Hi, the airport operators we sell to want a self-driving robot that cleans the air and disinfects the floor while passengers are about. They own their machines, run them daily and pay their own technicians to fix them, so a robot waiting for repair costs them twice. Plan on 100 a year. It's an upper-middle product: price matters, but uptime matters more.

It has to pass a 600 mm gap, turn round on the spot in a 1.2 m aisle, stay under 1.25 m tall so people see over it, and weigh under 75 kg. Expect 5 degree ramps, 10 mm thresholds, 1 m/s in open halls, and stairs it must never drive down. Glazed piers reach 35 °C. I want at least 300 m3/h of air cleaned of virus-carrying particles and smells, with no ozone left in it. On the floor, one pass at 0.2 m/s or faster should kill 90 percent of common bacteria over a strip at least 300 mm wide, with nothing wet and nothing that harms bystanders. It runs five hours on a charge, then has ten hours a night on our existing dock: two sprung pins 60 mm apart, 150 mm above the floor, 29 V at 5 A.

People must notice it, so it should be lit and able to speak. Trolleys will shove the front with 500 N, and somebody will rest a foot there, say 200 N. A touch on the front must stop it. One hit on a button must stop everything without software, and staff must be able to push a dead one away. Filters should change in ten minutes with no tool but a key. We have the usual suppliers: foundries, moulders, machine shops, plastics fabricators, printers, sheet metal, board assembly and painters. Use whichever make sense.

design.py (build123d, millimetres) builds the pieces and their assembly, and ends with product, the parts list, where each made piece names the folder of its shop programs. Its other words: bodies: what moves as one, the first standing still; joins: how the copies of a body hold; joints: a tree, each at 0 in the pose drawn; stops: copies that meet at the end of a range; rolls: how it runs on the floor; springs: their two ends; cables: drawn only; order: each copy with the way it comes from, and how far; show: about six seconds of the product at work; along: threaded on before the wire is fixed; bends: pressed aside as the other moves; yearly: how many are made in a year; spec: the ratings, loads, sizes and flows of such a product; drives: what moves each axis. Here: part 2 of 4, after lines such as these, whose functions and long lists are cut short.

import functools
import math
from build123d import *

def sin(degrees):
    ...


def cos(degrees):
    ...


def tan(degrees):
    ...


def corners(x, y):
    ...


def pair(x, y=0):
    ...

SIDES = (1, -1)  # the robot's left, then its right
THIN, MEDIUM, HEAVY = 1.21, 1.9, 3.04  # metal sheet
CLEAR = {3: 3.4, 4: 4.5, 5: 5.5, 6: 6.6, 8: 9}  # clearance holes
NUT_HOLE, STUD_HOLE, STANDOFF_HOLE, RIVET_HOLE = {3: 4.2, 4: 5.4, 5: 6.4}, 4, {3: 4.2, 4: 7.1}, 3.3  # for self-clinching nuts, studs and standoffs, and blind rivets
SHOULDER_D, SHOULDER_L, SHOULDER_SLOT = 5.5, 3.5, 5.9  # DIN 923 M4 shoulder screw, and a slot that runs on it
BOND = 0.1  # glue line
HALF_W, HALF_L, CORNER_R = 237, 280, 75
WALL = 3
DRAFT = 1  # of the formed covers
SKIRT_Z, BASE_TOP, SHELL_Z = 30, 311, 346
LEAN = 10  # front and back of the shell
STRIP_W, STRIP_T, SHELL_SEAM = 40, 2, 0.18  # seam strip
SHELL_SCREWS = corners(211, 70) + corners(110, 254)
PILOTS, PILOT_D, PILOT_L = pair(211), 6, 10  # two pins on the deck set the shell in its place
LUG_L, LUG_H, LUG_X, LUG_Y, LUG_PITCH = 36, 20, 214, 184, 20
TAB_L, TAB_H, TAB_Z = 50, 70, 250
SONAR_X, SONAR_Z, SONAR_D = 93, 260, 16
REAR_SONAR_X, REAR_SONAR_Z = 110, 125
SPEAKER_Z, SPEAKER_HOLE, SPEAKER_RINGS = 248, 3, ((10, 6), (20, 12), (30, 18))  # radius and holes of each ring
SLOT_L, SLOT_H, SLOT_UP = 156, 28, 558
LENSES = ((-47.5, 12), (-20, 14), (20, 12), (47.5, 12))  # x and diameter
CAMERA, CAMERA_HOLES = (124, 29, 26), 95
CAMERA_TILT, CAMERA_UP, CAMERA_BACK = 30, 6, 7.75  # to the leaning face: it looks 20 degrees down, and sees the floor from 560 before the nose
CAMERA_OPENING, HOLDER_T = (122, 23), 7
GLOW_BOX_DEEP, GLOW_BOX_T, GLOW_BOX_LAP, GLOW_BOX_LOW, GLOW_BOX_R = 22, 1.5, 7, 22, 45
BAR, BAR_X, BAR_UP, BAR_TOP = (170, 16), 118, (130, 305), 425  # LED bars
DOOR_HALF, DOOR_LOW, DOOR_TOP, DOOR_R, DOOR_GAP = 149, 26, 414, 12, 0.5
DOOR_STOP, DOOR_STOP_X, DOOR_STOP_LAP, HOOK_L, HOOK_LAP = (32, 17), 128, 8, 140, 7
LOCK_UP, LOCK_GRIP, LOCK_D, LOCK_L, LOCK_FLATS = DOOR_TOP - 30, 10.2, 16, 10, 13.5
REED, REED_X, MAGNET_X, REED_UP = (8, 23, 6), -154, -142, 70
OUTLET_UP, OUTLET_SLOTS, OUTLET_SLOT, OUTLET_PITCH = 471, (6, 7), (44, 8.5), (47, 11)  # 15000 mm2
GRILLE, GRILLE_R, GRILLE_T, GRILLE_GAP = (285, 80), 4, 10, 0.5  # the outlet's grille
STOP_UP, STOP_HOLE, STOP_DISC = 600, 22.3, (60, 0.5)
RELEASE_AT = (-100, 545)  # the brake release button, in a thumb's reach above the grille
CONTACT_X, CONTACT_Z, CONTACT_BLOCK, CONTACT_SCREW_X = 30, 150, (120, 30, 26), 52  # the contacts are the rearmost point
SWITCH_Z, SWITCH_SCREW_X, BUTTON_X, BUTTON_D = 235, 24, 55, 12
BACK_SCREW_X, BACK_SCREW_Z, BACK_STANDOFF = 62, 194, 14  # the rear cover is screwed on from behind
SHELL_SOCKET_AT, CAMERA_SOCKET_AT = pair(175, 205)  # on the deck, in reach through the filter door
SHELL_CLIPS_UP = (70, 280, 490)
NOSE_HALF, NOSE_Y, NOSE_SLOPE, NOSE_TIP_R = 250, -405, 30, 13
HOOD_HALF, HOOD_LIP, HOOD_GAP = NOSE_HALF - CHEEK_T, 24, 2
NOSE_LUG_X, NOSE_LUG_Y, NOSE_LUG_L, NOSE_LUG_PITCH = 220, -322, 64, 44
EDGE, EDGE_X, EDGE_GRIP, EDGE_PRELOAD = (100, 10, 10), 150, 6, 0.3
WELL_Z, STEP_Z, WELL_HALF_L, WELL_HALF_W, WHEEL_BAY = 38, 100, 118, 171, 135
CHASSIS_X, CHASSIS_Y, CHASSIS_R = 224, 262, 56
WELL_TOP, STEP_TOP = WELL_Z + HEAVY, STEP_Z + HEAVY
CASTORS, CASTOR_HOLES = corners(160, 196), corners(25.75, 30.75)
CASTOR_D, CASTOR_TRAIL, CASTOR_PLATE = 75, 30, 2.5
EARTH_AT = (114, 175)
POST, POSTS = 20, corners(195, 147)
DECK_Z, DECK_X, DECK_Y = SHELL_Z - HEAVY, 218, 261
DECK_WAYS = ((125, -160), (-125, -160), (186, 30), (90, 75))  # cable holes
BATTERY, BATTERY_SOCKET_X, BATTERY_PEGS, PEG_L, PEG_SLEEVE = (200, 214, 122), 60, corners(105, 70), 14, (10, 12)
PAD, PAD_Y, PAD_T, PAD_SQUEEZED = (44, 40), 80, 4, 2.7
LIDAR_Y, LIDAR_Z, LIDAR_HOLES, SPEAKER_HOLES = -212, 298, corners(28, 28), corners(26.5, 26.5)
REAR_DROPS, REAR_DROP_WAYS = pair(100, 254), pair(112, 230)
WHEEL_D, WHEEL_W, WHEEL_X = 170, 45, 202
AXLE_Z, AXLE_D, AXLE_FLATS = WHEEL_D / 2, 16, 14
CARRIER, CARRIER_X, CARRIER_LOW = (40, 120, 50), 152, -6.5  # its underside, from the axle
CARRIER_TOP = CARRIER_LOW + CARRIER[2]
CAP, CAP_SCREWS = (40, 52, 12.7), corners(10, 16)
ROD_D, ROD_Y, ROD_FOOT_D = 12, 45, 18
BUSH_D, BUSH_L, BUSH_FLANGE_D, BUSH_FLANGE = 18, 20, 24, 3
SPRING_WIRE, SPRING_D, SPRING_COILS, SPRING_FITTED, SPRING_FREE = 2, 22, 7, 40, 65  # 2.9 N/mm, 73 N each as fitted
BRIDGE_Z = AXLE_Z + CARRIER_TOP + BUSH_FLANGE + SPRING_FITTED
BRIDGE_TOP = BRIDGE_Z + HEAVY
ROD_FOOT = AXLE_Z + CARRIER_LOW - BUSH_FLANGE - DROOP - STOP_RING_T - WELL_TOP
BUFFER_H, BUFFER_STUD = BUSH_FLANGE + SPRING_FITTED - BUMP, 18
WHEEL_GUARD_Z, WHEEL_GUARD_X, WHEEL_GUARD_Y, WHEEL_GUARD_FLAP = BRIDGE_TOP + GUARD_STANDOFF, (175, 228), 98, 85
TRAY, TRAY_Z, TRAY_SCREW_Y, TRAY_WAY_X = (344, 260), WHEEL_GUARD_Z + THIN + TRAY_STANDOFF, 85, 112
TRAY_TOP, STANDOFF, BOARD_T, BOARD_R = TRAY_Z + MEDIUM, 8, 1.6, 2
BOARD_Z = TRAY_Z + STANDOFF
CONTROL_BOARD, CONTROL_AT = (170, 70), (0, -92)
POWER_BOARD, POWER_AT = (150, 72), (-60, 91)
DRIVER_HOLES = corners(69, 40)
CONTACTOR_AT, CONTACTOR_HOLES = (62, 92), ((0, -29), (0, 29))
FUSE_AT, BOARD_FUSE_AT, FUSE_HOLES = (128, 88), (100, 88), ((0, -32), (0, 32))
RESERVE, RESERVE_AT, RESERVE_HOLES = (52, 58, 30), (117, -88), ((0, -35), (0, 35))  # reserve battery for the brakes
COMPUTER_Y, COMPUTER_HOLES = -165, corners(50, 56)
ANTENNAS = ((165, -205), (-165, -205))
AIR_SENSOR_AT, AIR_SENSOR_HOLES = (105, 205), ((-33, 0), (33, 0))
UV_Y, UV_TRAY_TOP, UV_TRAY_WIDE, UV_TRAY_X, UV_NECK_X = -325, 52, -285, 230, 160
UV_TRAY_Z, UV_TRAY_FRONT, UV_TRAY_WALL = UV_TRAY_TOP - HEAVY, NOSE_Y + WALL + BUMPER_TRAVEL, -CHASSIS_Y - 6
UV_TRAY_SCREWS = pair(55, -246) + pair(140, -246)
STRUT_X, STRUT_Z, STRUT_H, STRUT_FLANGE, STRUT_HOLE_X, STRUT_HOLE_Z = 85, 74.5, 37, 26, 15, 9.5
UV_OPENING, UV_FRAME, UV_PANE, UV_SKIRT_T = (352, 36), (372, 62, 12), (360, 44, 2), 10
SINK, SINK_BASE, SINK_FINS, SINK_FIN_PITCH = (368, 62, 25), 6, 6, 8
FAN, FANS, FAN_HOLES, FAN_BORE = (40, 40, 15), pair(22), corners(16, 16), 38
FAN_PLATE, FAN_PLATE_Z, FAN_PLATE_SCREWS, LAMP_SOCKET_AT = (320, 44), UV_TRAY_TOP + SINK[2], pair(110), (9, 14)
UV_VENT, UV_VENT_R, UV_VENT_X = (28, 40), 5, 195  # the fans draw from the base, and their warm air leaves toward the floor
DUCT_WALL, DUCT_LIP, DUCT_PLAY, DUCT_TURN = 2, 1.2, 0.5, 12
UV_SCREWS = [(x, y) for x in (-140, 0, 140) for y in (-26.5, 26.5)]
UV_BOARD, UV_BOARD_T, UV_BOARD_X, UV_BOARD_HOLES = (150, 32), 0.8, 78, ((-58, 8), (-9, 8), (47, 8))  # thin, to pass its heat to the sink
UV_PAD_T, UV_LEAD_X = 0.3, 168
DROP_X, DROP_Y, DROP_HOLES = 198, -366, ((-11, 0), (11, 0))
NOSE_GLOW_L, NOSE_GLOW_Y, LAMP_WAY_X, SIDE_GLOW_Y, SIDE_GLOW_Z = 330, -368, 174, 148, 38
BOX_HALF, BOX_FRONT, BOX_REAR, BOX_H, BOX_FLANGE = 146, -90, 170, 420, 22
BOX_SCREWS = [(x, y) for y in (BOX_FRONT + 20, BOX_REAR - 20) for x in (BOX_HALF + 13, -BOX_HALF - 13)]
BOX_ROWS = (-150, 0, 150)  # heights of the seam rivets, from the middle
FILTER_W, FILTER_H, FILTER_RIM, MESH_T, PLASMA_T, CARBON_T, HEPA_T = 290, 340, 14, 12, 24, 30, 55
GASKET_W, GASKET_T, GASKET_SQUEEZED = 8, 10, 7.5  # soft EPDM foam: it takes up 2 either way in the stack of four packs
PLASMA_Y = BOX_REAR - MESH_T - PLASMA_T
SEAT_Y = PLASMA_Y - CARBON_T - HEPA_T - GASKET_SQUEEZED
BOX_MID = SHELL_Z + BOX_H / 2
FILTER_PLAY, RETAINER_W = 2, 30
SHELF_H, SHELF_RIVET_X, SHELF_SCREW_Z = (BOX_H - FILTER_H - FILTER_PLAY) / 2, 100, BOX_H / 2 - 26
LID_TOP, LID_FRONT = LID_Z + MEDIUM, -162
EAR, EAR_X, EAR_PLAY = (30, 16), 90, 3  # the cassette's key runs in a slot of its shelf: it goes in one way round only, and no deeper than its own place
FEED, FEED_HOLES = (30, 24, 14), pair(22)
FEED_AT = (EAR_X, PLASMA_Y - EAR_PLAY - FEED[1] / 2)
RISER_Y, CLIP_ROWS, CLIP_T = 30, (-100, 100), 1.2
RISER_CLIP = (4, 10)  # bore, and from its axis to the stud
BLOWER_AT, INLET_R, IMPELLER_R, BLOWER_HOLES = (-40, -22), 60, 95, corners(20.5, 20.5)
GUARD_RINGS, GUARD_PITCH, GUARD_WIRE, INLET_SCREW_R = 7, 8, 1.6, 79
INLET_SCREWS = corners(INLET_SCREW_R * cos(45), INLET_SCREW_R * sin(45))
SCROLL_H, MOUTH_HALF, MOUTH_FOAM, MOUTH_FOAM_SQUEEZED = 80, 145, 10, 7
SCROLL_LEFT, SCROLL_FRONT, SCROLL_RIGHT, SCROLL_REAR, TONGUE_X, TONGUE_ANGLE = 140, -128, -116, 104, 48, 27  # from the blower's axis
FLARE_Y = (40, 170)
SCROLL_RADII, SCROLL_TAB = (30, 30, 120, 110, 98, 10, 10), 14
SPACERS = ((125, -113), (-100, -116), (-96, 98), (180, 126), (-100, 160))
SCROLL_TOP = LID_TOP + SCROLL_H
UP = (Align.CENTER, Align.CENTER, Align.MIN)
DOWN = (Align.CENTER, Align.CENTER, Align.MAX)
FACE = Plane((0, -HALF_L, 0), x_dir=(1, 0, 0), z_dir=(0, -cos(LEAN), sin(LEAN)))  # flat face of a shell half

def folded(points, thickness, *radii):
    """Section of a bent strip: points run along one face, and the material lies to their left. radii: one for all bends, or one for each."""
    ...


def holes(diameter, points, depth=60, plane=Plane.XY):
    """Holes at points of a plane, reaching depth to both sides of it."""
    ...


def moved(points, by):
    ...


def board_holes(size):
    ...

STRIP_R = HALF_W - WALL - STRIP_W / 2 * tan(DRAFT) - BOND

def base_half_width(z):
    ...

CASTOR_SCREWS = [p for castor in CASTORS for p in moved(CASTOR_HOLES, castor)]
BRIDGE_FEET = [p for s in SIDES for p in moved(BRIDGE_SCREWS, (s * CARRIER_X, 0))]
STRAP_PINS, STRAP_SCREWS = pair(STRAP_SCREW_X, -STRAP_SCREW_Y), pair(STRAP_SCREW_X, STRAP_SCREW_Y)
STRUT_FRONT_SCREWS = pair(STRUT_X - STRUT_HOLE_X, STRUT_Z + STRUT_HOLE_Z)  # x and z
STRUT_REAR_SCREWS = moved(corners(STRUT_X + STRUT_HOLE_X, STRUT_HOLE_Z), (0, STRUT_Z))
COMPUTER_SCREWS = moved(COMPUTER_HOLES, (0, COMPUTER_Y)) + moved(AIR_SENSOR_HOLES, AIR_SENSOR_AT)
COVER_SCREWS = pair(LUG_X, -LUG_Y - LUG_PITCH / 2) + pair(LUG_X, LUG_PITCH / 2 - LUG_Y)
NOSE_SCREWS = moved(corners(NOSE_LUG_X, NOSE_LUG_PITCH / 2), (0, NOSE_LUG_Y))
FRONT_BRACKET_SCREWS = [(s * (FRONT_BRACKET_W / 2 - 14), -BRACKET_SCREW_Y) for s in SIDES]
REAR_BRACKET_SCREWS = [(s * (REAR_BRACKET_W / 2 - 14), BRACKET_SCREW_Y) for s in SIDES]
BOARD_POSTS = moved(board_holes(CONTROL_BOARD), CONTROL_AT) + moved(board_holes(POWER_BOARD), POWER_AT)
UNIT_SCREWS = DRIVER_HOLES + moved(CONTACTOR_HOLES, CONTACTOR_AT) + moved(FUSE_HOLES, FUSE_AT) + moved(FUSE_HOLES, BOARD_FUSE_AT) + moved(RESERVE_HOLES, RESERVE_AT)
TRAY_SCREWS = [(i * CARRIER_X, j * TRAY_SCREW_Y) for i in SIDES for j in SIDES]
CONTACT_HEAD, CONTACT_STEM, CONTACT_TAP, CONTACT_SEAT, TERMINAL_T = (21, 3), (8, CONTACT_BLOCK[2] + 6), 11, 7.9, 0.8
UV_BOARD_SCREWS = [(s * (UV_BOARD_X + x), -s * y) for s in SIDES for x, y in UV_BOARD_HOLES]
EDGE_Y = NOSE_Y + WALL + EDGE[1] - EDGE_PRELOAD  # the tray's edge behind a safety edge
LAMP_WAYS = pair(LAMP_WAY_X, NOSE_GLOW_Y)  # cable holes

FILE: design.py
def make_lamp_duct():
    """It straddles the end of the fins and turns their air down through the tray's vent, away from the fans. The origin lies on the tray, at the end of the heat sink."""
    start, top = (FAN_PLATE[0] - SINK[0]) / 2 + DUCT_PLAY, SINK[2] + DUCT_PLAY
    end, half = UV_VENT_X + (UV_VENT[0] - SINK[0]) / 2 - DUCT_PLAY - DUCT_LIP, UV_VENT[1] / 2 - DUCT_PLAY - DUCT_LIP
    with BuildPart() as duct:
        for wall, reach, mode in ((DUCT_WALL, FAN_PLATE[1] / 2 + DUCT_WALL, Mode.ADD), (0, half, Mode.SUBTRACT)):
            with BuildSketch(Plane.XZ) as side:
                with Locations((start, 0)):
                    Rectangle(end - start + wall, top + wall, align=Align.MIN)
                chamfer(side.vertices().sort_by_distance((end, top))[0], DUCT_TURN + wall / 2)
            extrude(amount=reach, both=True, mode=mode)
        with Locations((DUCT_PLAY, 0, 0)):
            for width, height in ((FAN_PLATE[1], top), (SINK[1], SINK_BASE + DUCT_PLAY)):  # over the sink's fins and its base
                Box(SINK[0], width, height, align=(Align.MAX, Align.CENTER, Align.MIN), mode=Mode.SUBTRACT)
        with BuildSketch():  # it locates the duct and lines the vent's cut edge
            for wall, mode in ((DUCT_LIP, Mode.ADD), (0, Mode.SUBTRACT)):
                with Locations((end + wall, 0)):
                    RectangleRounded(2 * UV_VENT[0], 2 * (half + wall), UV_VENT_R - DUCT_PLAY - DUCT_LIP + wall, align=(Align.MAX, Align.CENTER), mode=mode)
            split(bisect_by=Plane.YZ.offset((UV_FRAME[0] - SINK[0]) / 2 + DUCT_PLAY))  # up to the reflector
        extrude(amount=-2 * HEAVY)
        add(holes(CLEAR[4], [(UV_LEAD_X - SINK[0] / 2, 0)]), mode=Mode.SUBTRACT)  # way for the board's lead
    return duct.part


PANE_SEAT = (UV_PANE[0] + 3, UV_PANE[1] + 3, UV_PANE[2] + 0.2)


def make_lamp_reflector():
    """A bright frame round the LEDs, with a rebate for the quartz window."""
    with BuildPart() as frame:
        with BuildSketch():
            RectangleRounded(*UV_FRAME[:2], 5)
            RectangleRounded(*UV_OPENING, 5, mode=Mode.SUBTRACT)
        extrude(amount=UV_FRAME[2])
        with BuildSketch():
            RectangleRounded(*PANE_SEAT[:2], 5)
        extrude(amount=PANE_SEAT[2], mode=Mode.SUBTRACT)
        add(holes(3, UV_SCREWS), mode=Mode.SUBTRACT)  # M3
    return frame.part


def make_light_skirt():
    """It laps the window's edge and keeps the UV-C from shining out sideways."""
    with BuildPart() as skirt:
        with BuildSketch():
            RectangleRounded(*UV_FRAME[:2], 5)
            RectangleRounded(*UV_OPENING, 5, mode=Mode.SUBTRACT)
        extrude(amount=-UV_SKIRT_T)
    return skirt.part


# ---- Air unit: door slots, mesh, plasma cassette, carbon (it takes the plasma's ozone), HEPA, blower, outlet slots.
# At 360 m3/h the blower has 300 Pa, and clean filters ask 280: door 10, mesh 10, cassette 5, carbon 45, HEPA 130, guard 25, outlet 55.
# Seams and rivets are sealed with duct sealant, which is not drawn


BOX_Y = (BOX_FRONT + BOX_REAR) / 2
SEAM_Y = (BOX_FRONT + 13, SEAT_Y - 13)
SIDE_STUDS = [(RISER_Y - RISER_CLIP[1], z) for z in CLIP_ROWS]  # y, and z from the middle
FEED_STUDS = moved(FEED_HOLES, FEED_AT)


def make_right_box_side():
    """Its inner face lies at x = 0."""
    z, out = BOX_H / 2, BOX_FLANGE
    with BuildPart() as side:
        with BuildSketch(Plane.XZ):
            add(folded([(out, z), (0, z), (0, -z), (out, -z)], THIN))
        extrude(amount=(BOX_REAR - BOX_FRONT) / 2, both=True)
        add(holes(CLEAR[4], [(x - BOX_HALF, y - BOX_Y) for x, y in BOX_SCREWS if x > 0], BOX_H), mode=Mode.SUBTRACT)
        add(holes(RIVET_HOLE, [(y - BOX_Y, z) for y in SEAM_Y for z in BOX_ROWS], 5, Plane.YZ), mode=Mode.SUBTRACT)
    return side.part


def make_left_box_side():
    """It also carries the clips of the blower's cable."""
    with BuildPart() as side:
        add(make_right_box_side())
        add(holes(STUD_HOLE, moved(SIDE_STUDS, (-BOX_Y, 0)), 5, Plane.YZ), mode=Mode.SUBTRACT)
    return side.part


def make_box_front():
    """A wall between the sides, at y = 0, with its flanges toward +y."""
    x = BOX_HALF
    with BuildPart() as wall:
        with BuildSketch():
            add(folded([(-x, BOX_FLANGE), (-x, 0), (x, 0), (x, BOX_FLANGE)], THIN))
        extrude(amount=BOX_H / 2 - 0.3, both=True)
        add(holes(RIVET_HOLE, [(SEAM_Y[0] - BOX_FRONT, z) for z in BOX_ROWS], 2 * x, Plane.YZ), mode=Mode.SUBTRACT)
    return wall.part


FILTER_FACE = (FILTER_W - 2 * FILTER_RIM, FILTER_H - 2 * FILTER_RIM)


def make_filter_seat():
    with BuildPart() as seat:
        add(make_box_front())
        with BuildSketch(Plane.XZ):
            RectangleRounded(*FILTER_FACE, 6)
        extrude(amount=5, both=True, mode=Mode.SUBTRACT)
        add(holes(RIVET_HOLE, corners(SHELF_RIVET_X, SHELF_SCREW_Z), 5, Plane.XZ), mode=Mode.SUBTRACT)
    return seat.part


def make_filter_shelf():
    """It lies, turned over, above the filters."""
    deep, z = BOX_REAR - SEAT_Y, BOX_H / 2 - SHELF_H - SHELF_SCREW_Z
    with BuildPart() as shelf:
        with BuildSketch(Plane.YZ):
            add(folded([(deep, 0.5 - SHELF_H), (deep, 0), (0, 0), (0, 0.5 - SHELF_H)], MEDIUM))
        extrude(amount=BOX_HALF - 0.5, both=True)
        add(holes(RIVET_HOLE, [(s * SHELF_RIVET_X, z) for s in SIDES], 5, Plane.XZ), mode=Mode.SUBTRACT)
        add(holes(NUT_HOLE[5], [(0, z)], 5, Plane.XZ.offset(-deep)), mode=Mode.SUBTRACT)
    return shelf.part


def make_keyed_shelf():
    """The shelf under the filters, with the slot for the cassette's key."""
    with BuildPart() as shelf:
        add(make_filter_shelf())
        with Locations((EAR_X, PLASMA_Y - EAR_PLAY - SEAT_Y)):
            Box(EAR[0] + EAR_PLAY, BOX_REAR, EAR[1] + 1, align=(Align.CENTER, Align.MIN, Align.MAX), mode=Mode.SUBTRACT)
        add(holes(STUD_HOLE, moved(FEED_STUDS, (0, -SEAT_Y)), 5), mode=Mode.SUBTRACT)
    return shelf.part


def make_filter_gasket():
    with BuildPart() as gasket:
        with BuildSketch():
            RectangleRounded(FILTER_W - FILTER_RIM + GASKET_W, FILTER_H - FILTER_RIM + GASKET_W, 3 + GASKET_W)
            RectangleRounded(FILTER_W - FILTER_RIM - GASKET_W, FILTER_H - FILTER_RIM - GASKET_W, 3, mode=Mode.SUBTRACT)
        extrude(amount=GASKET_T)
    return gasket.part


def make_filter_retainer():
    with BuildPart() as bar:
        with BuildSketch():
            SlotOverall(2 * SHELF_SCREW_Z + RETAINER_W, RETAINER_W, rotation=90)
        extrude(amount=HEAVY)
        add(holes(CLEAR[5], [(0, s * SHELF_SCREW_Z) for s in SIDES]), mode=Mode.SUBTRACT)
    return bar.part


def mouth_y(z):
    """Where the scroll ends at height z, from the blower's axis: it squeezes the foam behind the outlet grille."""
    return HALF_L - (z - SHELL_Z) * tan(LEAN) - (GRILLE_T + MOUTH_FOAM_SQUEEZED) / cos(LEAN) - BLOWER_AT[1]


MOUTH_X = (-MOUTH_HALF - BLOWER_AT[0], MOUTH_HALF - BLOWER_AT[0])
BLOWER_WAY = (0, 30)


def scroll_tabs(play=0):
    """Where the band's tabs stand in the lid and in the motor plate."""
    with BuildSketch() as tabs:
        with Locations((SCROLL_LEFT + THIN / 2, 12), (MOUTH_X[1] + THIN / 2, 185), (SCROLL_RIGHT - THIN / 2, -6)):
            Rectangle(THIN + play, SCROLL_TAB + play)
        with Locations((7, SCROLL_FRONT - THIN / 2), (-8, SCROLL_REAR + THIN / 2)):
            Rectangle(SCROLL_TAB + play, THIN + play)
    return tabs.sketch


def make_scroll_band():
    """The blower's spiral wall, rolled from one strip; it narrows from the flared mouth round to the tongue."""
    end, (right, left) = mouth_y(LID_TOP), MOUTH_X
    line = [(left, end), (left, FLARE_Y[1]), (SCROLL_LEFT, FLARE_Y[0]), (SCROLL_LEFT, SCROLL_FRONT), (SCROLL_RIGHT, SCROLL_FRONT), (SCROLL_RIGHT, SCROLL_REAR), (TONGUE_X, SCROLL_REAR),
            (right, SCROLL_REAR + (TONGUE_X - right) * tan(TONGUE_ANGLE)), (right, end)]
    with BuildPart() as band:
        with BuildSketch():
            add(folded(line, THIN, *SCROLL_RADII))
        extrude(amount=SCROLL_H - 0.2)
        with BuildSketch(Plane.XY.offset(-MEDIUM)):
            add(scroll_tabs())
        extrude(amount=SCROLL_H + 2 * MEDIUM)
        split(bisect_by=Plane((0, end, 0), z_dir=(0, cos(LEAN), sin(LEAN))), keep=Keep.BOTTOM)
    return band.part


def make_motor_plate():
    right, left, front, rear = SCROLL_RIGHT - 8, MOUTH_X[1] + 8, SCROLL_FRONT - 8, mouth_y(SCROLL_TOP + MEDIUM)
    with BuildPart() as plate:
        with BuildSketch() as plan:
            with Locations((right, front)):
                Rectangle(left - right, rear - front, align=Align.MIN)
            fillet(plan.vertices().group_by(Axis.Y)[0], 30)
            fillet(plan.vertices().group_by(Axis.Y)[-1], 5)
            add(scroll_tabs(0.5), mode=Mode.SUBTRACT)
        extrude(amount=MEDIUM)
        add(holes(CLEAR[4], [*SPACERS, *BLOWER_HOLES]) + holes(10, [BLOWER_WAY]), mode=Mode.SUBTRACT)
    return plate.part


def make_box_lid():
    """It is also the floor of the scroll. The origin lies on the blower's axis."""
    back = (-BLOWER_AT[0], -BLOWER_AT[1])
    with BuildPart() as lid:
        with BuildSketch():
            with Locations((back[0], back[1] + (LID_FRONT + BOX_REAR) / 2)):
                RectangleRounded(2 * (BOX_HALF + BOX_FLANGE), BOX_REAR - LID_FRONT, 8)
            with Locations((back[0], mouth_y(LID_TOP))):
                RectangleRounded(2 * MOUTH_HALF + 12, 60, 3, align=(Align.CENTER, Align.MAX))  # floor of the mouth
            add(scroll_tabs(0.5), mode=Mode.SUBTRACT)
            Circle(INLET_R + 4, mode=Mode.SUBTRACT)
        extrude(amount=MEDIUM)
        add(holes(NUT_HOLE[4], moved(BOX_SCREWS, back)) + holes(CLEAR[4], [*SPACERS, *INLET_SCREWS]), mode=Mode.SUBTRACT)
    return lid.part


# ---- Circuit boards, bare


def board(size, mounts, thickness=BOARD_T):
    with BuildPart() as card:
        with BuildSketch():
            RectangleRounded(*size, BOARD_R)
            for mount in mounts:
                with Locations(mount):
                    Circle(1.6, mode=Mode.SUBTRACT)
        extrude(amount=thickness)
    return card.part


def make_power_board():
    return board(POWER_BOARD, board_holes(POWER_BOARD))


def make_control_board():
    return board(CONTROL_BOARD, board_holes(CONTROL_BOARD))


def make_uv_board():
    return board(UV_BOARD, UV_BOARD_HOLES, UV_BOARD_T)


def make_led_bar():
    return board(BAR, [])


# ---- Standard parts


@functools.cache
def sleeve(bore, outside, length, align=UP):
    with BuildPart() as part:
        Cylinder(outside / 2, length, align=align)
        Cylinder(bore / 2, length, align=align, mode=Mode.SUBTRACT)
    return part.part


@functools.cache
def screw(d, length, head_d, head_h, key=0, edge=0.3):
    with BuildPart() as part:
        Cylinder(head_d / 2, head_h, align=UP)
        chamfer(part.edges().group_by(Axis.Z)[-1], edge)
        Cylinder(d / 2, length, align=DOWN)
        if key:
            with BuildSketch(Plane.XY.offset(head_h)):
                RegularPolygon(key / 2, 6, major_radius=False)
            extrude(amount=-0.55 * head_h, mode=Mode.SUBTRACT)
    return part.part


def cap_screw(d, length):
    head, key = {3: (5.5, 2.5), 4: (7, 3), 5: (8.5, 4), 6: (10, 5), 8: (13, 6)}[d]
    return screw(d, length, head, d, key)


@functools.cache
def nut(d, flats, height):
    with BuildPart() as part:
        with BuildSketch():
            RegularPolygon(flats / 2, 6, major_radius=False)
            Circle(d / 2, mode=Mode.SUBTRACT)
        extrude(amount=height)
    return part.part


@functools.cache
def clinch_nut(d):
    body, height = {3: (6.3, 1.5), 4: (7.9, 2), 5: (8.7, 2)}[d]
    with BuildPart() as part:
        Cylinder(body / 2, height, align=UP)
        Cylinder(NUT_HOLE[d] / 2, 0.9, align=DOWN)
        Cylinder(d / 2, 10, mode=Mode.SUBTRACT)
    return part.part


def make_clinch_stud():
    with BuildPart() as part:
        Cylinder(2, 10, align=UP)
    return part.part


def make_pilot_pin():
    with BuildPart() as pin:
        Cylinder(PILOT_D / 2, PILOT_L, align=UP)
        chamfer(pin.edges().group_by(Axis.Z)[-1], 1.5)
    return pin.part


@functools.cache
def make_shoulder_screw():
    """The shoulder's end lies at z = 0."""
    with BuildPart() as part:
        Cylinder(2, 5, align=DOWN)
        Cylinder(SHOULDER_D / 2, SHOULDER_L, align=UP)
        with Locations((0, 0, SHOULDER_L)):
            Cylinder(4.25, 2.4, align=UP)
        with Locations((0, 0, SHOULDER_L + 2.4)):
            Box(1.2, 10, 1.2, align=DOWN, mode=Mode.SUBTRACT)
    return part.part


def stacking_standoff(length):
    """M5, male below and female above."""
    with BuildPart() as part:
        Cylinder(4.72, length, align=UP)
        chamfer(part.edges().filter_by(GeomType.CIRCLE), 0.64)
        with BuildSketch():
            RegularPolygon(4, 6, major_radius=False, rotation=30)
        extrude(amount=length, mode=Mode.INTERSECT)
        with Locations((0, 0, length)):
            Cylinder(2.5, 10, align=DOWN, mode=Mode.SUBTRACT)
        Cylinder(1.98, 1.2, align=DOWN)  # undercut
        with Locations((0, 0, -1.2)):
            Cylinder(2.5, 6.8, align=DOWN)
        chamfer(part.edges().group_by(Axis.Z)[0], 0.48)
    return part.part


def make_ring_terminal():
    """The wire leaves along +x."""
    with BuildPart() as terminal:
        with BuildSketch():
            Circle(4.25)
            Rectangle(7.6, 3.4, align=(Align.MIN, Align.CENTER))
            Circle(2.15, mode=Mode.SUBTRACT)
        extrude(amount=TERMINAL_T)
        with BuildSketch(Plane.YZ.offset(7)), Locations((0, 2)):
            Circle(2)
            Circle(2 - TERMINAL_T, mode=Mode.SUBTRACT)
        extrude(amount=4.8)
    return terminal.part


def make_terminal_sleeve():
    with BuildPart() as cover:
        with BuildSketch(Plane.YZ.offset(7.8)), Locations((0, 2)):
            Circle(2.45)
            Circle(2.03, mode=Mode.SUBTRACT)
        extrude(amount=10.5)
        fillet(cover.edges().filter_by(GeomType.CIRCLE).group_by(Axis.X)[-1].sort_by(SortBy.RADIUS)[-1], 0.2)
    return cover.part


def make_thumb_screw():
    with BuildPart() as part:
        with Locations((0, 0, 11.5)):
            Cylinder(10, 4, align=DOWN)
        chamfer(part.edges(), 0.48)
        with Locations((0, 0, 9.5)), PolarLocations(10, 57):
            Box(0.6, 0.6, 4, rotation=(0, 0, 45), mode=Mode.SUBTRACT)  # knurl
        Cylinder(5, 9.5, align=UP)
        Cylinder(2.5, 16, align=DOWN)
        chamfer(part.faces().sort_by(Axis.Z)[0].edges(), 0.48)
    return part.part


def make_shell_clip():
    """Its foot lies on z = 0, and the cables run along x."""
    with BuildPart() as clip:
        Box(20, 20, 2, align=UP)
        with Locations((0, 0, 6.5)):
            Cylinder(5.5, 10, rotation=(0, 90, 0))
            Cylinder(4.3, 10, rotation=(0, 90, 0), mode=Mode.SUBTRACT)
    return clip.part


def blind_rivet(grip):
    """As set."""
    with BuildPart() as part:
        Cylinder(3.35, 1.3, align=UP)
        chamfer(part.edges().group_by(Axis.Z)[-1], 0.8)
        Cylinder(1.6, grip, align=DOWN)
        with Locations((0, 0, -grip)):
            Cone(1.7, 2.3, 3.2, align=DOWN)
    return part.part


def make_scroll_spacer():
    with BuildPart() as part:
        with BuildSketch():
            RegularPolygon(3.5, 6, major_radius=False)
        extrude(amount=SCROLL_H)
        with Locations((0, 0, 0), (0, 0, SCROLL_H)):
            Cylinder(2, 20, mode=Mode.SUBTRACT)
    return part.part


def p_clip(bore, reach):
    """Closed, lying on z = 0; the cable runs along y, and the stud stands at x = reach."""
    with BuildPart() as clip:
        Box(reach + 5, 10, 2 * CLIP_T, align=(Align.MIN, Align.CENTER, Align.MIN))
        with Locations((0, 0, bore / 2 + CLIP_T)):
            Cylinder(bore / 2 + CLIP_T, 10, rotation=(90, 0, 0))
            Cylinder(bore / 2, 10, rotation=(90, 0, 0), mode=Mode.SUBTRACT)
        add(holes(4.4, [(reach, 0)]), mode=Mode.SUBTRACT)
    return clip.part


@functools.cache
def grommet(hole, bore, panel):
    with BuildPart() as part:
        Cylinder(hole / 2, panel, align=UP)
        with Locations((0, 0, panel)):
            Cylinder(hole / 2 + 2, 2, align=UP)
        Cone(hole / 2 - 0.5, hole / 2 + 0.8, 2, align=DOWN)
        Cylinder(bore / 2, 20, mode=Mode.SUBTRACT)
    return part.part


def make_guide_bush():
    with BuildPart() as bush:
        Cylinder(BUSH_FLANGE_D / 2, BUSH_FLANGE, align=UP)
        Cylinder(BUSH_D / 2, BUSH_L - BUSH_FLANGE, align=DOWN)
        Cylinder(ROD_D / 2 + 0.01, 2 * BUSH_L, mode=Mode.SUBTRACT)
    return bush.part


def make_bump_stop():
    with BuildPart() as buffer:
        Cylinder(12.5, BUFFER_H, align=UP)
        fillet(buffer.edges().group_by(Axis.Z)[-1], 2)
        Cylinder(3, BUFFER_STUD, align=DOWN)
    return buffer.part


# ---- Bought units


HUB_X, RIM_R = WHEEL_X - CARRIER_X, 66
ALONG_X = (0, 90, 0)


def make_hub_stator():
    """The fixed axle with its flats, shoulder and stator; the cable leaves through the axle."""
    with BuildPart() as axle:
        Cylinder(AXLE_D / 2, CARRIER[0] + 4, rotation=ALONG_X)
        Box(CARRIER[0] + 4, 2 * AXLE_D, AXLE_FLATS, mode=Mode.INTERSECT)
        for d, start, end in ((25, CARRIER[0] / 2, HUB_X), (108, HUB_X - 14, HUB_X + 14), (15, HUB_X, HUB_X + 19.5)):
            with BuildSketch(Plane.YZ.offset(start)):
                Circle(d / 2)
            extrude(amount=end - start)
        Cylinder(4, CARRIER[0] + 10, rotation=ALONG_X, mode=Mode.SUBTRACT)
        add(make_wheel_brake(), mode=Mode.SUBTRACT)
    return axle.part


def make_wheel_brake():
    """Inside the stator. Its springs clamp a disc of the hub's outer cover until its coil is fed."""
    with BuildPart() as brake:
        with BuildSketch(Plane.YZ.offset(HUB_X + 14)):
            Circle(42)
            Circle(7.5, mode=Mode.SUBTRACT)
        extrude(amount=-18)
    return brake.part


def make_hub_rotor():
    """The rim with its magnets, and two side covers with the sealed bearings."""
    with BuildPart() as hub:
        with Locations((HUB_X, 0)):
            Cylinder(RIM_R, WHEEL_W - 1, rotation=ALONG_X)
            Cylinder(54.6, 28.4, rotation=ALONG_X, mode=Mode.SUBTRACT)
            Cylinder(7.55, 39.4, rotation=ALONG_X, mode=Mode.SUBTRACT)
        with Locations((HUB_X - 20, 0)):
            Cylinder(12.55, 20, rotation=ALONG_X, mode=Mode.SUBTRACT)
        with BuildSketch(Plane.YZ.offset(HUB_X + WHEEL_W / 2)):
            Circle(50)
            Circle(22, mode=Mode.SUBTRACT)
            with PolarLocations(59, 6):
                Circle(3.5)
        extrude(amount=-3.5, mode=Mode.SUBTRACT)
    return hub.part


def make_tyre():
    with BuildPart() as tyre:
        with Locations((HUB_X, 0)):
            Cylinder(WHEEL_D / 2, WHEEL_W, rotation=ALONG_X)
            fillet(tyre.edges().filter_by(GeomType.CIRCLE), 7)
            Cylinder(RIM_R, WHEEL_W, rotation=ALONG_X, mode=Mode.SUBTRACT)
    return tyre.part


CASTOR_AXLE = (0, CASTOR_TRAIL, CASTOR_D / 2 - STEP_Z)


def make_castor_plate():
    with BuildPart() as plate:
        with BuildSketch():
            RectangleRounded(67, 77, 6)
        extrude(amount=-CASTOR_PLATE)
        add(holes(8.2, CASTOR_HOLES), mode=Mode.SUBTRACT)
        Cylinder(22, 6.8, align=DOWN)  # upper ball race
        Cylinder(5, 16, align=DOWN)  # king pin
        with Locations((0, 0, -14.2)):
            Cylinder(7.5, 2.4, align=DOWN)
    return plate.part


def make_castor_fork():
    with BuildPart() as fork:
        with BuildSketch(Plane.YZ):
            Polygon((-24, -11.5), (-24, -20), (CASTOR_TRAIL - 8, CASTOR_AXLE[2] - 10), (CASTOR_TRAIL + 10, CASTOR_AXLE[2] - 10), (CASTOR_TRAIL + 10, CASTOR_AXLE[2] + 4), (24, -11.5), align=None)
        extrude(amount=18.5, both=True)
        with Locations((0, 0, -14)):
            Box(32, 200, 100, align=DOWN, mode=Mode.SUBTRACT)
        with Locations((0, 0, -7)):
            Cylinder(24, 4.5, align=DOWN)  # lower ball race
        Cylinder(5.1, 30, mode=Mode.SUBTRACT)
        with Locations(CASTOR_AXLE):
            Cylinder(4, 39, rotation=ALONG_X)
    return fork.part


def make_castor_wheel():
    with BuildPart() as wheel:
        with Locations(CASTOR_AXLE):
            Cylinder(CASTOR_D / 2, 25, rotation=ALONG_X)
            fillet(wheel.edges().filter_by(GeomType.CIRCLE), 4)
            Cylinder(9, 31.6, rotation=ALONG_X)
            Cylinder(4.1, 40, rotation=ALONG_X, mode=Mode.SUBTRACT)
    return wheel.part


def make_blower_motor():
    """Flange and stator, hanging from z = 0."""
    with BuildPart() as motor:
        Cylinder(37.5, 12, align=DOWN)
        Cylinder(29, 44, align=DOWN)
        Cylinder(4, 50, align=DOWN)
        add(holes(4, BLOWER_HOLES, 9), mode=Mode.SUBTRACT)
    return motor.part


def make_blower_impeller():
    """Outer rotor with seven backward-curved blades."""
    back, shroud = -14, -62
    with BuildPart() as impeller:
        with BuildSketch(Plane.XY.offset(back)):
            with PolarLocations(0, 7):
                SlotArc(ThreePointArc((66, 0), (76, -24), (78, -50)), 2)
        extrude(amount=shroud - back)
        with Locations((0, 0, back)):
            Cylinder(IMPELLER_R, 2, align=DOWN)
            Cylinder(35, 40, align=DOWN)
            Cylinder(29.6, 30.2, align=DOWN, mode=Mode.SUBTRACT)
            Cylinder(4.03, 36.2, align=DOWN, mode=Mode.SUBTRACT)
        with BuildSketch(Plane.XZ):
            Polygon((65, shroud), (IMPELLER_R, shroud), (IMPELLER_R, shroud - 2), (70, shroud - 2), (67, shroud - 10), (65, shroud - 10), align=None)
        revolve(axis=Axis.Z)
    return impeller.part


def make_inlet_ring():
    """It reaches into the impeller's eye."""
    with BuildPart() as ring:
        with BuildSketch(Plane.XZ):
            add(folded([(INLET_R, 14), (INLET_R, 0), (85, 0)], 1, 4))
        revolve(axis=Axis.Z)
        add(holes(CLEAR[4], INLET_SCREWS), mode=Mode.SUBTRACT)
    return ring.part


def make_finger_guard():
    with BuildPart() as guard:
        with BuildSketch():
            for k in range(GUARD_RINGS):
                Circle(INLET_R - k * GUARD_PITCH + GUARD_WIRE / 2)
                Circle(INLET_R - k * GUARD_PITCH - GUARD_WIRE / 2, mode=Mode.SUBTRACT)
            for angle in (45, -45):
                Rectangle(2 * INLET_SCREW_R, 2 * GUARD_WIRE, rotation=angle)
            with Locations(*INLET_SCREWS):
                Circle(4.5)
                Circle(CLEAR[4] / 2, mode=Mode.SUBTRACT)
        extrude(amount=-GUARD_WIRE)
    return guard.part


def filter_pack(depth, pleats):
    """A frame with a sunk, ribbed face of medium, and two pull straps on the side that faces the door; the air runs along z."""
    with BuildPart() as pack:
        Box(FILTER_W, FILTER_H, depth, align=UP)
        with Locations((0, 0, 0), (0, 0, depth)), GridLocations(FILTER_FACE[0] / pleats, 0, pleats, 1):
            Box(FILTER_FACE[0] / pleats - 2, FILTER_FACE[1], 0.7 * depth, mode=Mode.SUBTRACT)
        with Locations((0, 0, depth)), Locations(*pair(FILTER_FACE[0] / 2 - 30)):
            Box(58, 70, 0.7 * depth, mode=Mode.SUBTRACT)
            Box(72, 16, 1, align=DOWN)
    return pack.part


def make_plasma_cassette():
    """Ceramic plates with stainless electrodes in an insulating frame; the air runs between the plates, and y is down. The 3 kV generator is potted
    into its foot, so only 24 V leaves it, at two pads on the key."""
    with BuildPart() as cassette:
        Box(FILTER_W, FILTER_H, PLASMA_T, align=UP)
        with Locations((0, -18)), GridLocations(0, 12, 1, 23):
            Box(FILTER_FACE[0], 9, PLASMA_T, align=UP, mode=Mode.SUBTRACT)
        with Locations((EAR_X, FILTER_H / 2)):
            Box(*EAR, PLASMA_T, align=(Align.CENTER, Align.MIN, Align.MIN))
        with Locations((0, 0, PLASMA_T)), Locations(*pair(FILTER_FACE[0] / 2 - 30, -18)):
            Box(58, 69, 30, mode=Mode.SUBTRACT)
            Box(72, 16, 3, align=DOWN)  # grips
    return cassette.part


def flanged_case(case, flange, mounts, hole=CLEAR[4], thickness=3, sockets=()):
    """A case on a mounting flange; sockets are (middle, size) of the plugs and terminals on it."""
    with BuildPart() as unit:
        Box(*case, align=UP)
        fillet(unit.edges().filter_by(Axis.Z), 3)
        Box(*flange, thickness, align=UP)
        for middle, size in sockets:
            with Locations(middle):
                Box(*size)
        add(holes(hole, mounts), mode=Mode.SUBTRACT)
    return unit.part


def make_motor_driver():
    return flanged_case((124, 96, 31), (150, 96), DRIVER_HOLES, sockets=[((0, 0, 20), (134, 30, 12)), ((10, 35, 34), (36, 12, 6)), ((-30, -35, 34), (14, 8, 6))])


def make_contactor():
    return flanged_case((44, 44, 50), (20, 68), CONTACTOR_HOLES, sockets=[((s * 10, 0, 54), (9, 9, 8)) for s in SIDES])


def make_fuse_holder():
    return flanged_case((22, 50, 18), (22, 76), FUSE_HOLES, sockets=[((0, s * 15, 20), (9, 9, 4)) for s in SIDES])


def make_reserve_battery():
    return flanged_case(RESERVE, (20, 80), RESERVE_HOLES)


def make_computer():
    fins = [((x, 0, 44), (3, 92, 10)) for x in range(-63, 64, 9)]
    return flanged_case((150, 100, 40), (120, 124), COMPUTER_HOLES, sockets=[((0, 0, 22), (158, 60, 12)), *fins])


def make_air_sensor():
    return flanged_case((53, 44, 23), (76, 20), AIR_SENSOR_HOLES, sockets=[((28, -15, 15), (4, 10, 6))])


def make_cassette_contacts():
    """Two sprung pins point to -y, along the cassette's way in."""
    pins = [((x, -(FEED[1] + EAR_PLAY) / 2, 7), (4, EAR_PLAY, 4)) for x in (-7, 7)]
    return flanged_case(FEED, (56, 14), FEED_HOLES, sockets=pins)


def make_drop_sensor():
    return flanged_case((15, 11, 12), (29, 8), DROP_HOLES, CLEAR[3], 6.2)


def make_safety_edge():
    """A hollow rubber profile with a contact strip inside. It is pushed onto the edge of a sheet, which ends at y = 0."""
    with BuildPart() as edge:
        with Locations((0, -EDGE[1])):
            Box(EDGE[0], EDGE[1] + EDGE_GRIP, EDGE[2], align=(Align.CENTER, Align.MIN, Align.CENTER))
        fillet(edge.edges().filter_by(Axis.X).group_by(Axis.Y)[0], 4)
        Box(EDGE[0], EDGE_GRIP, HEAVY, align=(Align.CENTER, Align.MIN, Align.CENTER), mode=Mode.SUBTRACT)
    return edge.part


def make_lamp_fan():
    """It blows toward -z."""
    with BuildPart() as fan:
        with BuildSketch():
            RectangleRounded(*FAN[:2], 4)
            Circle(FAN_BORE / 2, mode=Mode.SUBTRACT)
            Circle(10.5)
            with PolarLocations(15, 7):
                Rectangle(11, 1.2, rotation=25)
        extrude(amount=FAN[2])
        add(holes(3.5, FAN_HOLES), mode=Mode.SUBTRACT)
    return fan.part


SOCKET_FRONT, SOCKET_BACK, PLUG_SEAT, PLUG_L = 11.5, 12, 5.5, 34


def round_socket(d):
    """Its flange lies behind the panel, at z = 0."""
    with BuildPart() as socket:
        Cylinder(d / 2, SOCKET_FRONT, align=UP)
        Cylinder(d / 2 + 1.5, 2.5, align=DOWN)
        Cylinder(d / 2 - 1, SOCKET_BACK, align=DOWN)
    return socket.part


def round_plug(d):
    """Keyed, with a screwed ring that starts at z = 0."""
    with BuildPart() as plug:
        Cylinder(d / 2 + 1.5, 12, align=UP)
        Cylinder(d / 2, PLUG_L, align=UP)
        chamfer(plug.edges().group_by(Axis.Z)[-1], 3)
        Cylinder(d / 2, SOCKET_FRONT - PLUG_SEAT, align=UP, mode=Mode.SUBTRACT)
    return plug.part


def make_push_button():
    with BuildPart() as button:
        Cylinder(7, 1.5, align=UP)
        Cylinder(4, 4, align=UP)
        Cylinder(BUTTON_D / 2, 14, align=DOWN)
        with Locations((0, 0, -14)):
            Box(6, 0.6, 5.1, align=DOWN)
    return button.part


def make_battery():
    with BuildPart() as pack:
        Box(*BATTERY, align=UP)
        fillet(pack.edges().filter_by(Axis.Z), 6)
        with Locations((BATTERY_SOCKET_X, BATTERY[1] / 2, 99)):
            Box(50, 24, 18)  # shrouded, keyed socket for power and CAN
    return pack.part


def make_lidar():
    with BuildPart() as lidar:
        with BuildSketch():
            RectangleRounded(77, 77, 10)
        extrude(amount=19)
        Cylinder(34, 39, align=UP)  # the beam leaves 30 above the foot
        fillet(lidar.edges().group_by(Axis.Z)[-1], 3)
        add(holes(3, LIDAR_HOLES, 8), mode=Mode.SUBTRACT)
    return lidar.part


def make_depth_camera():
    with BuildPart() as camera:
        with BuildSketch():
            SlotOverall(*CAMERA[:2])
        extrude(amount=-CAMERA[2])
        for x, d in LENSES:
            with Locations((x, 0)):
                Cylinder(d / 2 - 1.5, 0.4, align=UP)
        add(holes(4, [(s * CAMERA_HOLES / 2, 0) for s in SIDES], 7, Plane.XY.offset(-CAMERA[2])), mode=Mode.SUBTRACT)
    return camera.part


def make_sonar():
    with BuildPart() as sonar:
        Cylinder(10, 1.2, align=UP)
        chamfer(sonar.edges().group_by(Axis.Z)[-1], 0.8)
        Cylinder(SONAR_D / 2, 24, align=DOWN)
        with Locations((0, 0, 1.2)):
            Cylinder(6.5, 0.8, align=DOWN, mode=Mode.SUBTRACT)
    return sonar.part


def make_speaker():
    with BuildPart() as speaker:
        with BuildSketch():
            RectangleRounded(66, 66, 7)
        extrude(amount=-2)
        with Locations((0, 0, -2)):
            Cone(20, 30, 17, align=DOWN)
        Cylinder(22.5, 33, align=DOWN)
        Cone(9, 28, 12, align=DOWN, mode=Mode.SUBTRACT)
        add(holes(3.6, SPEAKER_HOLES), mode=Mode.SUBTRACT)
    return speaker.part

def make_antenna():
    with BuildPart() as antenna:
        Cylinder(9, 14, align=UP)
        Cylinder(4.5, 110, align=UP)
        Cylinder(3, 10, align=DOWN)
    return antenna.part


def block(length, width, height):
    with BuildPart() as part:
        Box(length, width, height, align=DOWN)
    return part.part


def make_quartz_window():
    with BuildPart() as pane:
        with BuildSketch():
            RectangleRounded(*UV_PANE[:2], 5)
        extrude(amount=UV_PANE[2])
    return pane.part


def make_main_switch():
    with BuildPart() as switch:
        Box(60, 48, 36, align=DOWN)
        with Locations(*[(s * 10, 0, -36) for s in SIDES]):
            Cylinder(4, 8, align=DOWN)
        with Locations((0, 0, -8)):
            Cylinder(6.2, 2.4, mode=Mode.SUBTRACT)
        add(holes(8.2, [(0, 0)], 10) + holes(4, [(s * SWITCH_SCREW_X, 0) for s in SIDES], 9), mode=Mode.SUBTRACT)
    return switch.part


def make_switch_knob():
    with BuildPart() as knob:
        Cylinder(4, 19.6)
        with Locations((0, 0, -8)):
            Cylinder(6, 2)  # retaining collar
        with Locations((0, 0, 0.2)):
            Cylinder(15, 17, align=UP)
            Box(8, 28, 27, align=UP)
    return knob.part


def make_stop_body():
    with BuildPart() as body:
        Cylinder(14.75, 11, align=UP)
        Cylinder(11, 13, align=DOWN)
        with Locations((0, 0, 11)):
            Cylinder(9.15, 6, align=DOWN, mode=Mode.SUBTRACT)
    return body.part


def make_stop_head():
    with BuildPart() as head:
        with Locations((0, 0, 20)):
            Cylinder(20, 19, align=UP)
            fillet(head.edges().group_by(Axis.Z)[-1], 9)
            Cylinder(9, 10, align=DOWN)
    return head.part


def make_stop_contacts():
    with BuildPart() as contacts:
        with Locations((0, 0, -13)):
            Box(29.5, 29.5, 6, align=DOWN)
            Box(20, 38, 34, align=DOWN)
    return contacts.part


def make_lock_barrel():
    with BuildPart() as barrel:
        Cylinder(LOCK_D / 2, LOCK_L, align=DOWN)
        Box(LOCK_FLATS, LOCK_D, 40, mode=Mode.INTERSECT)
        Cylinder(9.5, 2, align=UP)
        Cylinder(5.55, 60, mode=Mode.SUBTRACT)
    return barrel.part


def make_lock_cam():
    with BuildPart() as cam:
        with Locations((0, 0, 2)):
            Cylinder(5.5, LOCK_GRIP + 4, align=DOWN)
            Box(1.6, 6.5, LOCK_L, align=DOWN, mode=Mode.SUBTRACT)  # keyway
        with BuildSketch(Plane.XY.offset(-LOCK_GRIP)):
            with Locations((0, 11.75)):
                SlotOverall(36.5, 13, rotation=90)
        extrude(amount=-2)
    return cam.part


# ---- Where each copy goes

HALF_TURN, FLIP = Rot(0, 0, 180), Rot(180, 0, 0)
TO_FRONT, TO_REAR = Rot(90, 0, 0), Rot(-90, 0, 0)  # z points that way
BOTH = (Location(), HALF_TURN)
SHELL, BASE, NOSE = Pos(0, 0, SHELL_Z), Pos(0, 0, SKIRT_Z), Pos(0, NOSE_Y, SKIRT_Z)
FRONT, REAR = SHELL * FACE.location, SHELL * HALF_TURN * FACE.location
DRIVES = [turn * Pos(CARRIER_X, 0, AXLE_Z) for turn in BOTH]
LAMP, BLOWER = Pos(0, UV_Y), Pos(*BLOWER_AT)
SPEAKER = Pos(0, -CHASSIS_Y, SPEAKER_Z) * TO_FRONT
CONTACTS = Pos(0, CHASSIS_Y, CONTACT_Z) * TO_REAR
SWITCH = Pos(0, CHASSIS_Y - MEDIUM, SWITCH_Z) * TO_REAR
BOX_LEFT = Pos(BOX_HALF + THIN, 0, BOX_MID) * Plane.YZ.location  # outer face; y is up
SHELF_TOP = SHELL_Z + SHELF_H
DOOR = REAR * Pos(0, 0, -WALL)
STOP, LOCK, WINDOW = REAR * Pos(0, STOP_UP, STOP_DISC[1]), DOOR * Pos(0, LOCK_UP, HEAVY), FRONT * Pos(0, SLOT_UP, -WALL)
HOLDER = WINDOW * Pos(0, CAMERA_UP, -CAMERA_BACK) * Rot(CAMERA_TILT, 0, 0)
LAMP_SOCKET = LAMP * Pos(FAN_PLATE[0] / 2, LAMP_SOCKET_AT[0], FAN_PLATE_Z + LAMP_SOCKET_AT[1]) * Rot(0, -90, 0)
SHELL_SOCKET, CAMERA_SOCKET = Pos(*SHELL_SOCKET_AT, DECK_Z), Pos(*CAMERA_SOCKET_AT, DECK_Z)
UV_BOARDS = [LAMP * turn * Pos(UV_BOARD_X, 0, UV_TRAY_TOP) * FLIP for turn in BOTH]
TERMINALS = [CONTACTS * Pos(x, y, CONTACT_BLOCK[2] - CONTACT_STEM[1]) * FLIP * Rot(0, 0, 90) for x, y in pair(CONTACT_X)]
SONARS = [turn * Pos(s * x, HALF_W - base_half_width(z) - HALF_L, z) * Rot(90 - DRAFT, 0, 0)
          for turn, x, z in zip(BOTH, (SONAR_X, -REAR_SONAR_X), (SONAR_Z, REAR_SONAR_Z)) for s in SIDES]


def on(points, z, frame=Location()):
    return [frame * Pos(x, y, z) for x, y in points]


def under(points, z, frame=Location()):
    return [frame * Pos(x, y, z) * FLIP for x, y in points]


def facing(turn, points, y):
    """At points (x, z) of an upright plane."""
    return [Pos(x, y, z) * turn for x, z in points]


def inside_cover(side, y, z):
    """On the inside of the base's left (1) or right (-1) wall; z points outward."""
    return Pos(side * (base_half_width(z) - WALL - BOND), y, z) * Rot(0, side * (90 - DRAFT), 0)


def upright(y):
    return Pos(0, y, BOX_MID) * TO_REAR


RODS = [(s * CARRIER_X, y) for s in SIDES for y in (s * ROD_Y, -s * ROD_Y)]
AT = {
    "Front shell": [SHELL],
    "Rear shell": [SHELL * HALF_TURN],
    "Seam strip": [SHELL],
    "Foot ring": [SHELL],
    "Ring insert": under(SHELL_SCREWS, SHELL_Z),
    "Shell screw": under(SHELL_SCREWS, DECK_Z),
    "Pilot pin": on(PILOTS, DECK_Z),
    "Shell cable clip": [Pos(s * (STRIP_R - STRIP_T), 0, SHELL_Z + up) * Rot(0, -90 * s, 0) for s in SIDES for up in SHELL_CLIPS_UP],
    "Shell socket": [SHELL_SOCKET],
    "Shell socket nut": on([(0, 0)], HEAVY, SHELL_SOCKET),
    "Shell plug": on([(0, 0)], PLUG_SEAT, SHELL_SOCKET),
    "Camera socket": [CAMERA_SOCKET],
    "Camera socket nut": on([(0, 0)], HEAVY, CAMERA_SOCKET),
    "Camera plug": on([(0, 0)], PLUG_SEAT, CAMERA_SOCKET),
    "Arch panel": [FRONT],
    "Light box": [FRONT * Pos(0, 0, -WALL)],
    "LED bar": [FRONT * Pos(x, up, -WALL - GLOW_BOX_DEEP) * Rot(0, 0, turn) for x, up, turn in
                ((BAR_X, BAR_UP[0], 90), (BAR_X, BAR_UP[1], 90), (0, BAR_TOP, 180), (-BAR_X, BAR_UP[1], 270), (-BAR_X, BAR_UP[0], 270))],
    "Camera window": [WINDOW],
    "Camera holder": [HOLDER],
    "Depth camera": [HOLDER],
    "Camera screw": under(pair(CAMERA_HOLES / 2), -CAMERA[2] - HOLDER_T, HOLDER),
    "Filter door": [DOOR],
    "Door hook": [DOOR * Pos(0, DOOR_LOW) * HALF_TURN],
    "Door stop": on(pair(DOOR_STOP_X, DOOR_LOW + DOOR_STOP_LAP - DOOR_STOP[1] / 2) + [(x, DOOR_TOP - DOOR_STOP_LAP + DOOR_STOP[1] / 2) for x in (DOOR_STOP_X, 0, -DOOR_STOP_X)], -WALL, REAR),
    "Outlet grille": [REAR * Pos(0, OUTLET_UP)],
    "Outlet gasket": [REAR * Pos(0, OUTLET_UP, -GRILLE_T)],
    "Lock barrel": [LOCK],
    "Lock nut": under([(0, 0)], -HEAVY, LOCK),
    "Lock cam": [LOCK],
    "Door switch": on([(REED_X, REED_UP)], -WALL, REAR),
    "Door magnet": on([(MAGNET_X, REED_UP)], 0, DOOR),
    "Emergency stop disc": on([(0, STOP_UP)], 0, REAR),
    "Emergency stop body": [STOP],
    "Emergency stop head": [STOP],
    "Emergency stop nut": under([(0, STOP_UP)], -WALL, REAR),
    "Emergency stop contacts": [STOP],
    "Front cover": [BASE],
    "Rear cover": [BASE * HALF_TURN],
    "Waist window": [turn * Pos(0, 0, BASE_TOP) for turn in BOTH],
    "Cover lug": [Pos(x, y, STEP_TOP) * BOTH[x < 0] for x, y in corners(LUG_X, LUG_Y)],
    "Cover tab": [inside_cover(s, TAB_L / 4, TAB_Z) for s in SIDES],
    "Cover insert": under(COVER_SCREWS, STEP_TOP),
    "Cover screw": under(COVER_SCREWS, STEP_Z),
    "Back standoff": facing(TO_REAR, pair(BACK_SCREW_X, BACK_SCREW_Z), CHASSIS_Y - MEDIUM),
    "Back screw": facing(TO_REAR, pair(BACK_SCREW_X, BACK_SCREW_Z), HALF_L - (BACK_SCREW_Z - SKIRT_Z - 2) * tan(DRAFT)),
    "Side glow LED strip": [inside_cover(s, y, SIDE_GLOW_Z) for s, y in corners(1, SIDE_GLOW_Y)],
    "Ultrasonic sensor": SONARS,
    "Sensor nut": [sonar * Pos(0, 0, -WALL) * FLIP for sonar in SONARS],
    "Nose hood": [NOSE],
    "Nose insert": [NOSE],
    "Left cheek": [NOSE * Pos(HOOD_HALF, 0)],
    "Right cheek": [NOSE * Pos(-HOOD_HALF, 0)],
    "Nose lug": [Pos(s * NOSE_LUG_X, NOSE_LUG_Y, UV_TRAY_TOP) * BOTH[s < 0] for s in SIDES],
    "Lug insert": under(NOSE_SCREWS, UV_TRAY_TOP),
    "Nose screw": under(NOSE_SCREWS, UV_TRAY_TOP),
    "Safety edge": on(pair(EDGE_X, EDGE_Y), UV_TRAY_Z + HEAVY / 2),
    "Nose strut": [Pos(s * STRUT_X, -WELL_HALF_L, STRUT_Z) * Rot(0, 90 - 90 * s, 0) for s in SIDES],
    "Strut nut": facing(TO_REAR, STRUT_FRONT_SCREWS, UV_TRAY_WALL + HEAVY),
    "Strut screw": facing(TO_FRONT, STRUT_FRONT_SCREWS, UV_TRAY_WALL - HEAVY),
    "Strut foot nut": facing(TO_REAR, STRUT_REAR_SCREWS, HEAVY - WELL_HALF_L),
    "Strut foot screw": facing(TO_FRONT, STRUT_REAR_SCREWS, -WELL_HALF_L - HEAVY),
    "Chassis plate": [Location()],
    "Bridge nut": under(BRIDGE_FEET, STEP_Z),
    "Strap nut": under(STRAP_SCREWS, STEP_Z),
    "Strap pin": on(STRAP_PINS, STEP_TOP),
    "Battery peg": on(BATTERY_PEGS, WELL_Z),
    "Peg sleeve": on(BATTERY_PEGS, WELL_TOP),
    "Step grommet": on(REAR_DROP_WAYS, STEP_Z),
    "Lamp tray nut": on(UV_TRAY_SCREWS, STEP_TOP),
    "Earth stud": on([EARTH_AT], STEP_Z),
    "Earth nut": on([EARTH_AT], STEP_TOP),
    "Castor plate": on(CASTORS, STEP_Z),
    "Castor fork": on(CASTORS, STEP_Z),
    "Castor wheel": on(CASTORS, STEP_Z),
    "Castor screw": on(CASTOR_SCREWS, STEP_TOP),
    "Castor nut": under(CASTOR_SCREWS, STEP_Z - CASTOR_PLATE),
    "Guide rod": on(RODS, WELL_TOP),
    "Rod foot screw": under(RODS, WELL_Z),
    "Rod top screw": on(RODS, BRIDGE_TOP),
    "Stop ring": on(RODS, WELL_TOP + ROD_FOOT),
    "Wheel carrier": DRIVES,
    "Upper bush": on(RODS, AXLE_Z + CARRIER_TOP),
    "Lower bush": under(RODS, AXLE_Z + CARRIER_LOW),
    "Bump stop": [drive * Pos(0, 0, CARRIER_TOP) for drive in DRIVES],
    "Hub motor stator": DRIVES,
    "Hub motor rotor": DRIVES,
    "Wheel brake": DRIVES,
    "Tyre": DRIVES,
    "Axle cap": [drive * Pos(0, 0, -AXLE_FLATS / 2) for drive in DRIVES],
    "Axle screw": [place for drive in DRIVES for place in under(CAP_SCREWS, -AXLE_FLATS / 2 - CAP[2], drive)],
    "Suspension spring": on(RODS, BRIDGE_Z - SPRING_FITTED),
    "Suspension bridge": on(pair(CARRIER_X), STEP_TOP),
    "Tray nut": under(TRAY_SCREWS, BRIDGE_Z),
    "Bridge screw": on(BRIDGE_FEET, STEP_TOP + HEAVY),
    "Guard standoff": on(TRAY_SCREWS, BRIDGE_TOP),
    "Wheel guard": [turn * Pos(0, 0, WHEEL_GUARD_Z) for turn in BOTH],
    "Tray standoff": on(TRAY_SCREWS, WHEEL_GUARD_Z + THIN),
    "Battery cushion": [turn * Pos(0, WELL_HALF_L - HEAVY, (WELL_TOP + STEP_Z) / 2) * TO_FRONT for turn in BOTH],
    "Battery": on([(0, 0)], WELL_TOP),
    "Battery strap": on([(0, 0)], STEP_TOP),
    "Battery pad": on([(0, s * PAD_Y) for s in SIDES], WELL_TOP + BATTERY[2] + PAD_SQUEEZED),
    "Strap screw": on(STRAP_SCREWS, STEP_TOP + HEAVY),
    "Electronics tray": on([(0, 0)], TRAY_Z),
    "Unit nut": under(UNIT_SCREWS, TRAY_Z),
    "Tray screw": on(TRAY_SCREWS, TRAY_TOP),
    "Tray grommet": on(pair(TRAY_WAY_X), TRAY_Z),
    "Standoff": on(BOARD_POSTS, TRAY_Z),
    "Control board": on([CONTROL_AT], BOARD_Z),
    "Power board": on([POWER_AT], BOARD_Z),
    "Board screw": on(BOARD_POSTS, BOARD_Z + BOARD_T),
    "Motor driver": on([(0, 0)], TRAY_TOP),
    "Contactor": on([CONTACTOR_AT], TRAY_TOP),
    "Main fuse": on([FUSE_AT], TRAY_TOP),
    "Board fuse": on([BOARD_FUSE_AT], TRAY_TOP),
    "Reserve battery": on([RESERVE_AT], TRAY_TOP),
    "Unit screw, thread lock": on(UNIT_SCREWS, TRAY_TOP + 3),
    "Sensor bracket": on([(0, -CHASSIS_Y)], STEP_TOP),
    "Lidar": on([(0, LIDAR_Y)], LIDAR_Z),
    "Lidar screw": under(moved(LIDAR_HOLES, (0, LIDAR_Y)), LIDAR_Z - MEDIUM),
    "Speaker nut": under(SPEAKER_HOLES, -MEDIUM, SPEAKER),
    "Speaker": on([(0, 0)], 2, SPEAKER),
    "Speaker screw": on(SPEAKER_HOLES, 2, SPEAKER),
    "Rear bracket": on([(0, CHASSIS_Y)], STEP_TOP),
    "Bracket nut": on(FRONT_BRACKET_SCREWS, STEP_TOP + MEDIUM) + under(REAR_BRACKET_SCREWS, STEP_Z),
    "Bracket screw": under(FRONT_BRACKET_SCREWS, STEP_Z) + on(REAR_BRACKET_SCREWS, STEP_TOP + MEDIUM),
    "Contact block": [CONTACTS],
    "Block screw": under(pair(CONTACT_SCREW_X), -MEDIUM, CONTACTS),
    "Charging contact": on(pair(CONTACT_X), CONTACT_BLOCK[2], CONTACTS),
    "Ring terminal": TERMINALS,
    "Terminal sleeve": TERMINALS,
    "Contact washer": [place * Pos(0, 0, TERMINAL_T) for place in TERMINALS],
    "Terminal screw": [place * Pos(0, 0, TERMINAL_T + 1) for place in TERMINALS],
    "Main switch": [SWITCH],
    "Main switch knob": [SWITCH],
    "Switch screw": on(pair(SWITCH_SCREW_X), MEDIUM, SWITCH),
    "Reset button": facing(TO_REAR, [(BUTTON_X, SWITCH_Z)], CHASSIS_Y),
    "Brake release button": on([RELEASE_AT], 0, REAR),
    "Button nut": facing(TO_FRONT, [(BUTTON_X, SWITCH_Z)], CHASSIS_Y - MEDIUM) + under([RELEASE_AT], -WALL, REAR),
    "Frame post": on(POSTS, STEP_TOP),
    "Post screw": under(POSTS, STEP_Z),
    "Deck": on([(0, 0)], DECK_Z),
    "Deck nut": under(BOX_SCREWS + COMPUTER_SCREWS, DECK_Z),
    "Deck screw": on(POSTS, SHELL_Z),
    "Deck grommet": on(DECK_WAYS, DECK_Z),
    "Computer": on([(0, COMPUTER_Y)], SHELL_Z),
    "Air sensor": on([AIR_SENSOR_AT], SHELL_Z),
    "Computer screw": on(COMPUTER_SCREWS, SHELL_Z + 3),
    "Antenna": on(ANTENNAS, SHELL_Z),
    "Antenna nut": under(ANTENNAS, DECK_Z),
    "Lamp tray": on([(0, 0)], UV_TRAY_Z, LAMP),
    "Lamp tray screw": under(UV_TRAY_SCREWS, STEP_Z - HEAVY),
    "Lamp grommet": on(LAMP_WAYS, UV_TRAY_Z),
    "Lamp heat sink": on([(0, 0)], UV_TRAY_TOP, LAMP),
    "Lead sleeve": on(pair(UV_LEAD_X), UV_TRAY_TOP - 1, LAMP),
    "Thermal pad": UV_BOARDS,
    "UV board": [place * Pos(0, 0, UV_PAD_T) for place in UV_BOARDS],
    "UV board screw": under(UV_BOARD_SCREWS, UV_TRAY_TOP - UV_PAD_T - UV_BOARD_T, LAMP),
    "Lamp duct": [LAMP * turn * Pos(SINK[0] / 2, 0, UV_TRAY_TOP) for turn in BOTH],
    "Fan plate": on([(0, 0)], FAN_PLATE_Z, LAMP),
    "Fan plate screw": on(FAN_PLATE_SCREWS, FAN_PLATE_Z + THIN, LAMP),
    "Lamp fan": on(FANS, FAN_PLATE_Z + THIN, LAMP),
